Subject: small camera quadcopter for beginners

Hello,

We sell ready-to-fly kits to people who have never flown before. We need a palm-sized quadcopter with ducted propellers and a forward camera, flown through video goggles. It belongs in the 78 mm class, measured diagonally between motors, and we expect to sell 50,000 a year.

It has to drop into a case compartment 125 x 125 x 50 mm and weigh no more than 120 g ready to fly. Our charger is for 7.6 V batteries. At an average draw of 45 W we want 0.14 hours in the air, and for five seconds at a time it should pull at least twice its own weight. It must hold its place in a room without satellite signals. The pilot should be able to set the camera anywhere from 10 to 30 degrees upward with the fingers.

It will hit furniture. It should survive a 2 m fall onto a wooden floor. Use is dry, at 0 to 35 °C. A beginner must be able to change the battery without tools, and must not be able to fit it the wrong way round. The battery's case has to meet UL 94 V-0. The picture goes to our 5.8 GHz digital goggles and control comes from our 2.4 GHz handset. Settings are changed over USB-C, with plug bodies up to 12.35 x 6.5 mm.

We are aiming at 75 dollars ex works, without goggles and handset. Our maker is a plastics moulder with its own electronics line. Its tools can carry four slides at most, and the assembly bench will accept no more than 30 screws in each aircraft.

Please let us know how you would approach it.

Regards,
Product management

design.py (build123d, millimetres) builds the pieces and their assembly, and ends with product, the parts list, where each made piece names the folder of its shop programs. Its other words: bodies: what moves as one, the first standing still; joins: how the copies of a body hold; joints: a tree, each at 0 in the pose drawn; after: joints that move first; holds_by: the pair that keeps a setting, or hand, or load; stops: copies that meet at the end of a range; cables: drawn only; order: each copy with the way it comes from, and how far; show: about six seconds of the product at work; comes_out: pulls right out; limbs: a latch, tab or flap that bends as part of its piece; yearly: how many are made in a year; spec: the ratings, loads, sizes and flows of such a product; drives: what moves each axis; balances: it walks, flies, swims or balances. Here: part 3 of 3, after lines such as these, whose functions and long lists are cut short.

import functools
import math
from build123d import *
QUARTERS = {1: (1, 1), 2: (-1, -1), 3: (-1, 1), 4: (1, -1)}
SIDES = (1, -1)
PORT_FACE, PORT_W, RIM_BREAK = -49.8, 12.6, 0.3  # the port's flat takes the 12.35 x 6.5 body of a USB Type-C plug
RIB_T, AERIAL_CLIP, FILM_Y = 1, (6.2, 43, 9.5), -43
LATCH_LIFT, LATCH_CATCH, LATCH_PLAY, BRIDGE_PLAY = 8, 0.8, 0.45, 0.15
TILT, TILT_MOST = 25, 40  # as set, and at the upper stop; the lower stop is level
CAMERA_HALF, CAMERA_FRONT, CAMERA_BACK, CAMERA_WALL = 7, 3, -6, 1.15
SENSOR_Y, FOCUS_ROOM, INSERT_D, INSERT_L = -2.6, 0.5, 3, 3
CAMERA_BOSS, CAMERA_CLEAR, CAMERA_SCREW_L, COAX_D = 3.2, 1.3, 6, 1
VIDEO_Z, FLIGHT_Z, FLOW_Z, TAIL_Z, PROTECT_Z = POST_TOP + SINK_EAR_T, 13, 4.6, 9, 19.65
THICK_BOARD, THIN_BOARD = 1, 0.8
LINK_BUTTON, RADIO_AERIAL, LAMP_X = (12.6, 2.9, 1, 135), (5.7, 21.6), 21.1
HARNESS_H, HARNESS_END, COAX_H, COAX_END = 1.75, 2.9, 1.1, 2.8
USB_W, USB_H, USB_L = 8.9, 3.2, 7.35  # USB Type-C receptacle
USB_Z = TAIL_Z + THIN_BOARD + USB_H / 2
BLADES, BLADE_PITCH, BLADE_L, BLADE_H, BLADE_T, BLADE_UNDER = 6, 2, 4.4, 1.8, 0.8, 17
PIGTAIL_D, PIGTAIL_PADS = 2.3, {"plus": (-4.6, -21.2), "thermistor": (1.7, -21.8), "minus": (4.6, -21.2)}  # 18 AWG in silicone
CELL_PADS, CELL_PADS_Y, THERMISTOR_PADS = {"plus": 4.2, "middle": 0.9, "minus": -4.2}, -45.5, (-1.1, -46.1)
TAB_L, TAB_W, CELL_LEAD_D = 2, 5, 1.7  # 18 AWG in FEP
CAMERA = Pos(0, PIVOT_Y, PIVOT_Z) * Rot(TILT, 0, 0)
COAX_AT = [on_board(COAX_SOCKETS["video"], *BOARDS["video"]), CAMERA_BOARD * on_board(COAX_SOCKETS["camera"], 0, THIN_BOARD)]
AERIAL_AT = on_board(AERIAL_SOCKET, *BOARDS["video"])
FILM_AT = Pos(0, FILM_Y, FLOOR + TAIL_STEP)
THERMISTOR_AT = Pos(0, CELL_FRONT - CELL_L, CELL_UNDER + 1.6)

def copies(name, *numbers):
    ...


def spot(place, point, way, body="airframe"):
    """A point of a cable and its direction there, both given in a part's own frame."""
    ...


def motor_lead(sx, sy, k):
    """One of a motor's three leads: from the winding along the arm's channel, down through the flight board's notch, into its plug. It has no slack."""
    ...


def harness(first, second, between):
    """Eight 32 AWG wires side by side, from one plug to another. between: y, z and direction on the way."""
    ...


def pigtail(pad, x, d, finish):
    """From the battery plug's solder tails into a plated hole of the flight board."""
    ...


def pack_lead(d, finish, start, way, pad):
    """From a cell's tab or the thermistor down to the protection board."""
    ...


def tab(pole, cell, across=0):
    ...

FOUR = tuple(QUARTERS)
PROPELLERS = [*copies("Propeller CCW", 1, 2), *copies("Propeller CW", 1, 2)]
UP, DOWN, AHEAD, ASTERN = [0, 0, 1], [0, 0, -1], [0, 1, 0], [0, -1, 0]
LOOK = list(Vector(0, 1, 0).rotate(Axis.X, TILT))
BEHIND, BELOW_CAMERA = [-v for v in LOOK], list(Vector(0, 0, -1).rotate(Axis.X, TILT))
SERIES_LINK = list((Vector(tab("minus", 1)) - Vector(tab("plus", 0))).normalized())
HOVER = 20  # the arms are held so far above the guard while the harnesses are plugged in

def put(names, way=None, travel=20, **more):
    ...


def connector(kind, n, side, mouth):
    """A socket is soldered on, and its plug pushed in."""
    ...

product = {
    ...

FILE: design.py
    # Rails
    #   VBAT, 7.6 V, 12.9 A for good and 17 A for 10 s: two cells > 18 AWG leads > protection board (24 A of fuses, cut-off) > blade connector (2 x 12 A a rail) > 18 AWG pigtail > flight board, back through its shunts.
    #   The processor holds each motor's steady current to 4 A, and to 3 A after 10 s, and lands when a fifth of the pack's charge is left, its thermistor reads 60 C or its voltage nears the cut-off.
    #   Pushing the pack home switches on; its step and its one-ended socket let it in only the right way round. The pack is changed as a whole.
    #   3.3 V, 1 A: step-down converter on the flight board; feeds its chips, the tail board and the flow board.
    #   5 V, 3.3 V and 1.1 V, 1 A, 1 A and 3 A: converters on the video board, 0.6 A from VBAT; 2.8 and 1.8 V from regulators there, and 2.8, 1.8 and 1.2 V on the camera board.
    # Loads and inputs
    #   Motors 1 to 4: a 12 A bridge, gate driver and controller each, on the flight board; three 28 AWG leads in each arm, to Motor plug-1 to -4. No brakes or encoders: back-EMF is sensed.
    #   Inertial sensor, barometer, receiver, two indicator lamps: on the flight board; the receiver's aerial is a 31 mm wire, gripped in the nose tray.
    #   Flow and range sensors: SPI and I2C of the flight processor, by the harness from Harness plug-3 to -6.
    #   Video board: VBAT, serial link and USB by the harness from Harness plug-1 to -4; camera by the micro-coaxial lead; film aerial, in the tail tray and 60 mm from the receiver's, by the U.FL lead.
    #   USB-C, tail button, tail light, boot button: by the harness from Harness plug-2 to -5. A pin reaches the boot button through the belly, and the link button through the tall vent.
    #   Stop: the controller's arming switch or a lost link stops all four bridges; the pack cuts off at 2.8 V a cell. There is no stop button on board.
    "cables": [
        *[motor_lead(sx, sy, k) for sx, sy in QUARTERS.values() for k in (-1, 0, 1)],
        pigtail("plus", -2 * BLADE_PITCH, PIGTAIL_D, "red silicone"), pigtail("minus", 2 * BLADE_PITCH, PIGTAIL_D, "black silicone"), pigtail("thermistor", BLADE_PITCH / 2, 0.6, "yellow silicone"),
        # Each harness is over 30 mm long, enough for the lifted arms, and lies in one fold
        *harness(0, 3, [(1.5, 11.3, AHEAD), (12.2, 11.3, AHEAD), (14, 9.5, DOWN), (12.2, 7.7, ASTERN)]),
        *harness(2, 5, [(33.5, 8.8, AHEAD), (41, 8.8, AHEAD), (42.3, 7.5, DOWN), (41, 6.25, ASTERN)]),
        *harness(1, 4, [(-22.2, 10.5, DOWN), (-22.2, 4.4, DOWN), (-24.8, 1.8, ASTERN), (-27.4, 4.4, UP), (-27.4, 8.6, UP), (-29.5, 10.65, ASTERN)]),
        {"d": COAX_D, "finish": "black rubber", "through": [spot(COAX_AT[0], (0, -COAX_END, 0.65), (0, -1, 0)), ["airframe", [-3.9, 17.5, 7.3], [-0.25, 1, 0.1]], ["airframe", [-4.6, 30, 7.8], AHEAD], ["airframe", [-6.3, 41, 8.8], [0, 1, 0.15]],
                                                            ["airframe", [-3.1, 44.2, 9.6], [1, 0, 0.1]], ["airframe", [0, 41, 10], ASTERN],  # slack for the tilt
                                                            spot(CAMERA, (0, SENSOR_Y - THIN_BOARD - 0.7, -CAMERA_HALF - 0.5), (0, 0, 1), "camera"), spot(COAX_AT[1], (0, -COAX_END, 0.65), (0, 1, 0), "camera")]},
        {"d": 0.8, "finish": "black rubber", "through": [spot(AERIAL_AT, (0, 3, 1.65), (0, 1, 0)), ["airframe", [-4.8, -17, 7], [0.15, -1, -0.2]], ["airframe", [-4.2, -26.5, 3.8], [0.1, -1, -0.2]],
                                                         ["airframe", [-2.3, -32.6, 3.2], ASTERN], spot(FILM_AT, (-2, 1.5, 0.7), ASTERN)]},
        {"d": 0.5, "finish": "white pvc", "through": [["airframe", [*RADIO_AERIAL, FLIGHT_Z], DOWN], ["airframe", [5, 29, 9.7], AHEAD], ["airframe", list(AERIAL_CLIP), AHEAD], ["airframe", [3.4, 47.8, 9.5], [-1, 0.3, 0]]]},  # quarter-wave aerial: its end is free
        pack_lead(CELL_LEAD_D, "black plastic", tab("minus", 0), [0, -0.95, -0.3], (CELL_PADS["minus"], CELL_PADS_Y)), pack_lead(CELL_LEAD_D, "red plastic", tab("plus", 1), [0, -0.75, -0.66], (CELL_PADS["plus"], CELL_PADS_Y)),
        {"d": CELL_LEAD_D, "finish": "white plastic", "through": [["battery", tab("plus", 0), SERIES_LINK], ["battery", tab("minus", 1), SERIES_LINK]]},
        pack_lead(0.8, "white plastic", tab("plus", 0, -2), [-0.4, -0.9, -0.1], (CELL_PADS["middle"], CELL_PADS_Y)),
        *[pack_lead(0.3, "black plastic", (THERMISTOR_AT * Pos(side * 0.6, -0.5, 0.3)).position, [0, -0.7, -0.7], (THERMISTOR_PADS[0] + side * 0.6, THERMISTOR_PADS[1])) for side in SIDES],
    ],
    "order": [
        put("Guard-1"), put("Heat sink-1", UP), put("Thermal pad-1", UP), put("Video aerial-1", UP),
        put("Camera bush-1", [1, 0, 0], 6), put("Camera bush-2", [-1, 0, 0], 6),
        {"group": "flow module", "steps": [put("Flow board-1"), put(["Flow sensor-1", "Range sensor-1"], DOWN), *connector("Harness", 6, UP, AHEAD)]},
        put("@flow module", UP, 30), put(copies("Small screw", 1, 2), UP, 30),
        put("Tail button-1", path=[[0, 2.5, 0], [0, 0, 15]]),
        {"group": "tail module", "steps": [put("Tail board-1"), put("USB socket-1", UP), put(["Tail switch-1", "Switch plunger-1"], DOWN), put("Harness socket-5", UP)]},
        put("@tail module", path=[[0, 1.6, 0], [0, 0, 15]], turn={"at": [0, PORT_FACE + 1, USB_Z - USB_H / 2], "axis": [1, 0, 0], "angle": 2.6}), put(copies("Small screw", 3, 4), UP),  # socket first, then down behind its stops
        {"group": "video unit", "steps": [put("Video board-1"), put(["Video chip-1", "Video amplifier-1"], DOWN), *connector("Harness", 4, UP, AHEAD), put(["Coax socket-1", "Aerial socket-1"], UP)]},
        put("@video unit", UP), put("Aerial plug-1", UP, 4),
        {"group": "camera", "steps": [put("Camera housing-1"), put("Pivot insert-1", [1, 0, 0], 6), put("Pivot insert-2", [-1, 0, 0], 6),
                                      {"group": "sensor", "steps": [put("Camera board-1"), put("Image sensor-1", LOOK), *connector("Coax", 2, BEHIND, BELOW_CAMERA)]},
                                      put("@sensor", BEHIND), put("Camera back-1", BEHIND), put(copies("Camera screw", 1, 2), BEHIND), put(["Camera lens-1", "Lens glass-1"], LOOK)]},
        put("@camera", UP), put("Coax plug-1", AHEAD, 4),
        # The arms are fitted out upside down, all from their open side
        {"group": "arms", "steps": [put("Arm frame-1"), put(copies("Indicator lens", 1, 2), DOWN), put(copies("Spacer", *FOUR), DOWN),
                                    *[put([*[f"Motor {part}-{n}" for part in ("base", "stator", "winding", "bell", "magnets", "clip")], *copies("Motor bearing", 2 * n - 1, 2 * n)], DOWN) for n in FOUR],
                                    put(copies("Motor screw", *range(1, 13)), UP),
                                    {"group": "flight unit", "steps": [put("Flight board-1"), put([*copies("Harness socket", 1, 2, 3), *copies("Motor socket", *FOUR)], DOWN, 10),
                                                                       put("Harness plug-2", AHEAD, 2.5), put(copies("Board damper", *FOUR), DOWN, 12)]},
                                    put(["@flight unit", "Battery plug-1"], DOWN), put(copies("Motor plug", *FOUR), DOWN, 6),  # the battery plug hangs on the board's pigtail
                                    put("Harness plug-1", path=[[0, 2.2, 0], [0, 0, -6]]), put("Harness plug-3", AHEAD, 4)]},  # these two and the next with the arms upright, over the guard
        put("Harness plug-5", path=[[0, 2.3, 0], [0, 0, 6]]), put("@arms", UP, HOVER), put(copies("Stack screw", *FOUR), DOWN),
        put("Canopy-1", UP, 30), put(copies("Small screw", 5, 6), UP, 25),
        put("Pivot screw-1", [1, 0, 0], 10), put("Pivot screw-2", [-1, 0, 0], 10),
        put(PROPELLERS, DOWN),
        {"group": "pack", "steps": [put("Pack base-1"), {"group": "protection", "steps": [put("Protection board-1"), put("Battery socket-1", DOWN)]}, put("@protection", UP),
                                    put("Cell-1", UP), put("Thermistor-1", ASTERN, 3), put("Cell-2", UP), put("Cell foam-1", UP), put("Pack cover-1", UP, 25), put("Pack cap-1", ASTERN)]},
        put("@pack", ASTERN, 80),
    ],
    "show": [
        {"move": {"latch": LATCH_LIFT}, "seconds": 0.3}, {"move": {"battery slide": 45}, "seconds": 0.7}, {"move": {"battery slide": 0}, "seconds": 0.7}, {"move": {"latch": 0}, "seconds": 0.2},
        {"light": True, "seconds": 0.3}, {"move": {"camera tilt": -TILT}, "seconds": 0.6}, {"move": {"camera tilt": 5}, "seconds": 0.6},
        {"move": {f"rotor {n}": 2880 if n < 3 else -2880 for n in FOUR}, "seconds": 3, "steady": True},
    ],
    "spec": {"size": [110, 102.8, 44.8], "grams": 114.1, "volts": 7.6, "watts": 45, "run_hours": 0.14,
             "loads": [{"on": f"Motor base-{n}", "newtons": 0.7, "way": UP} for n in FOUR]},
}
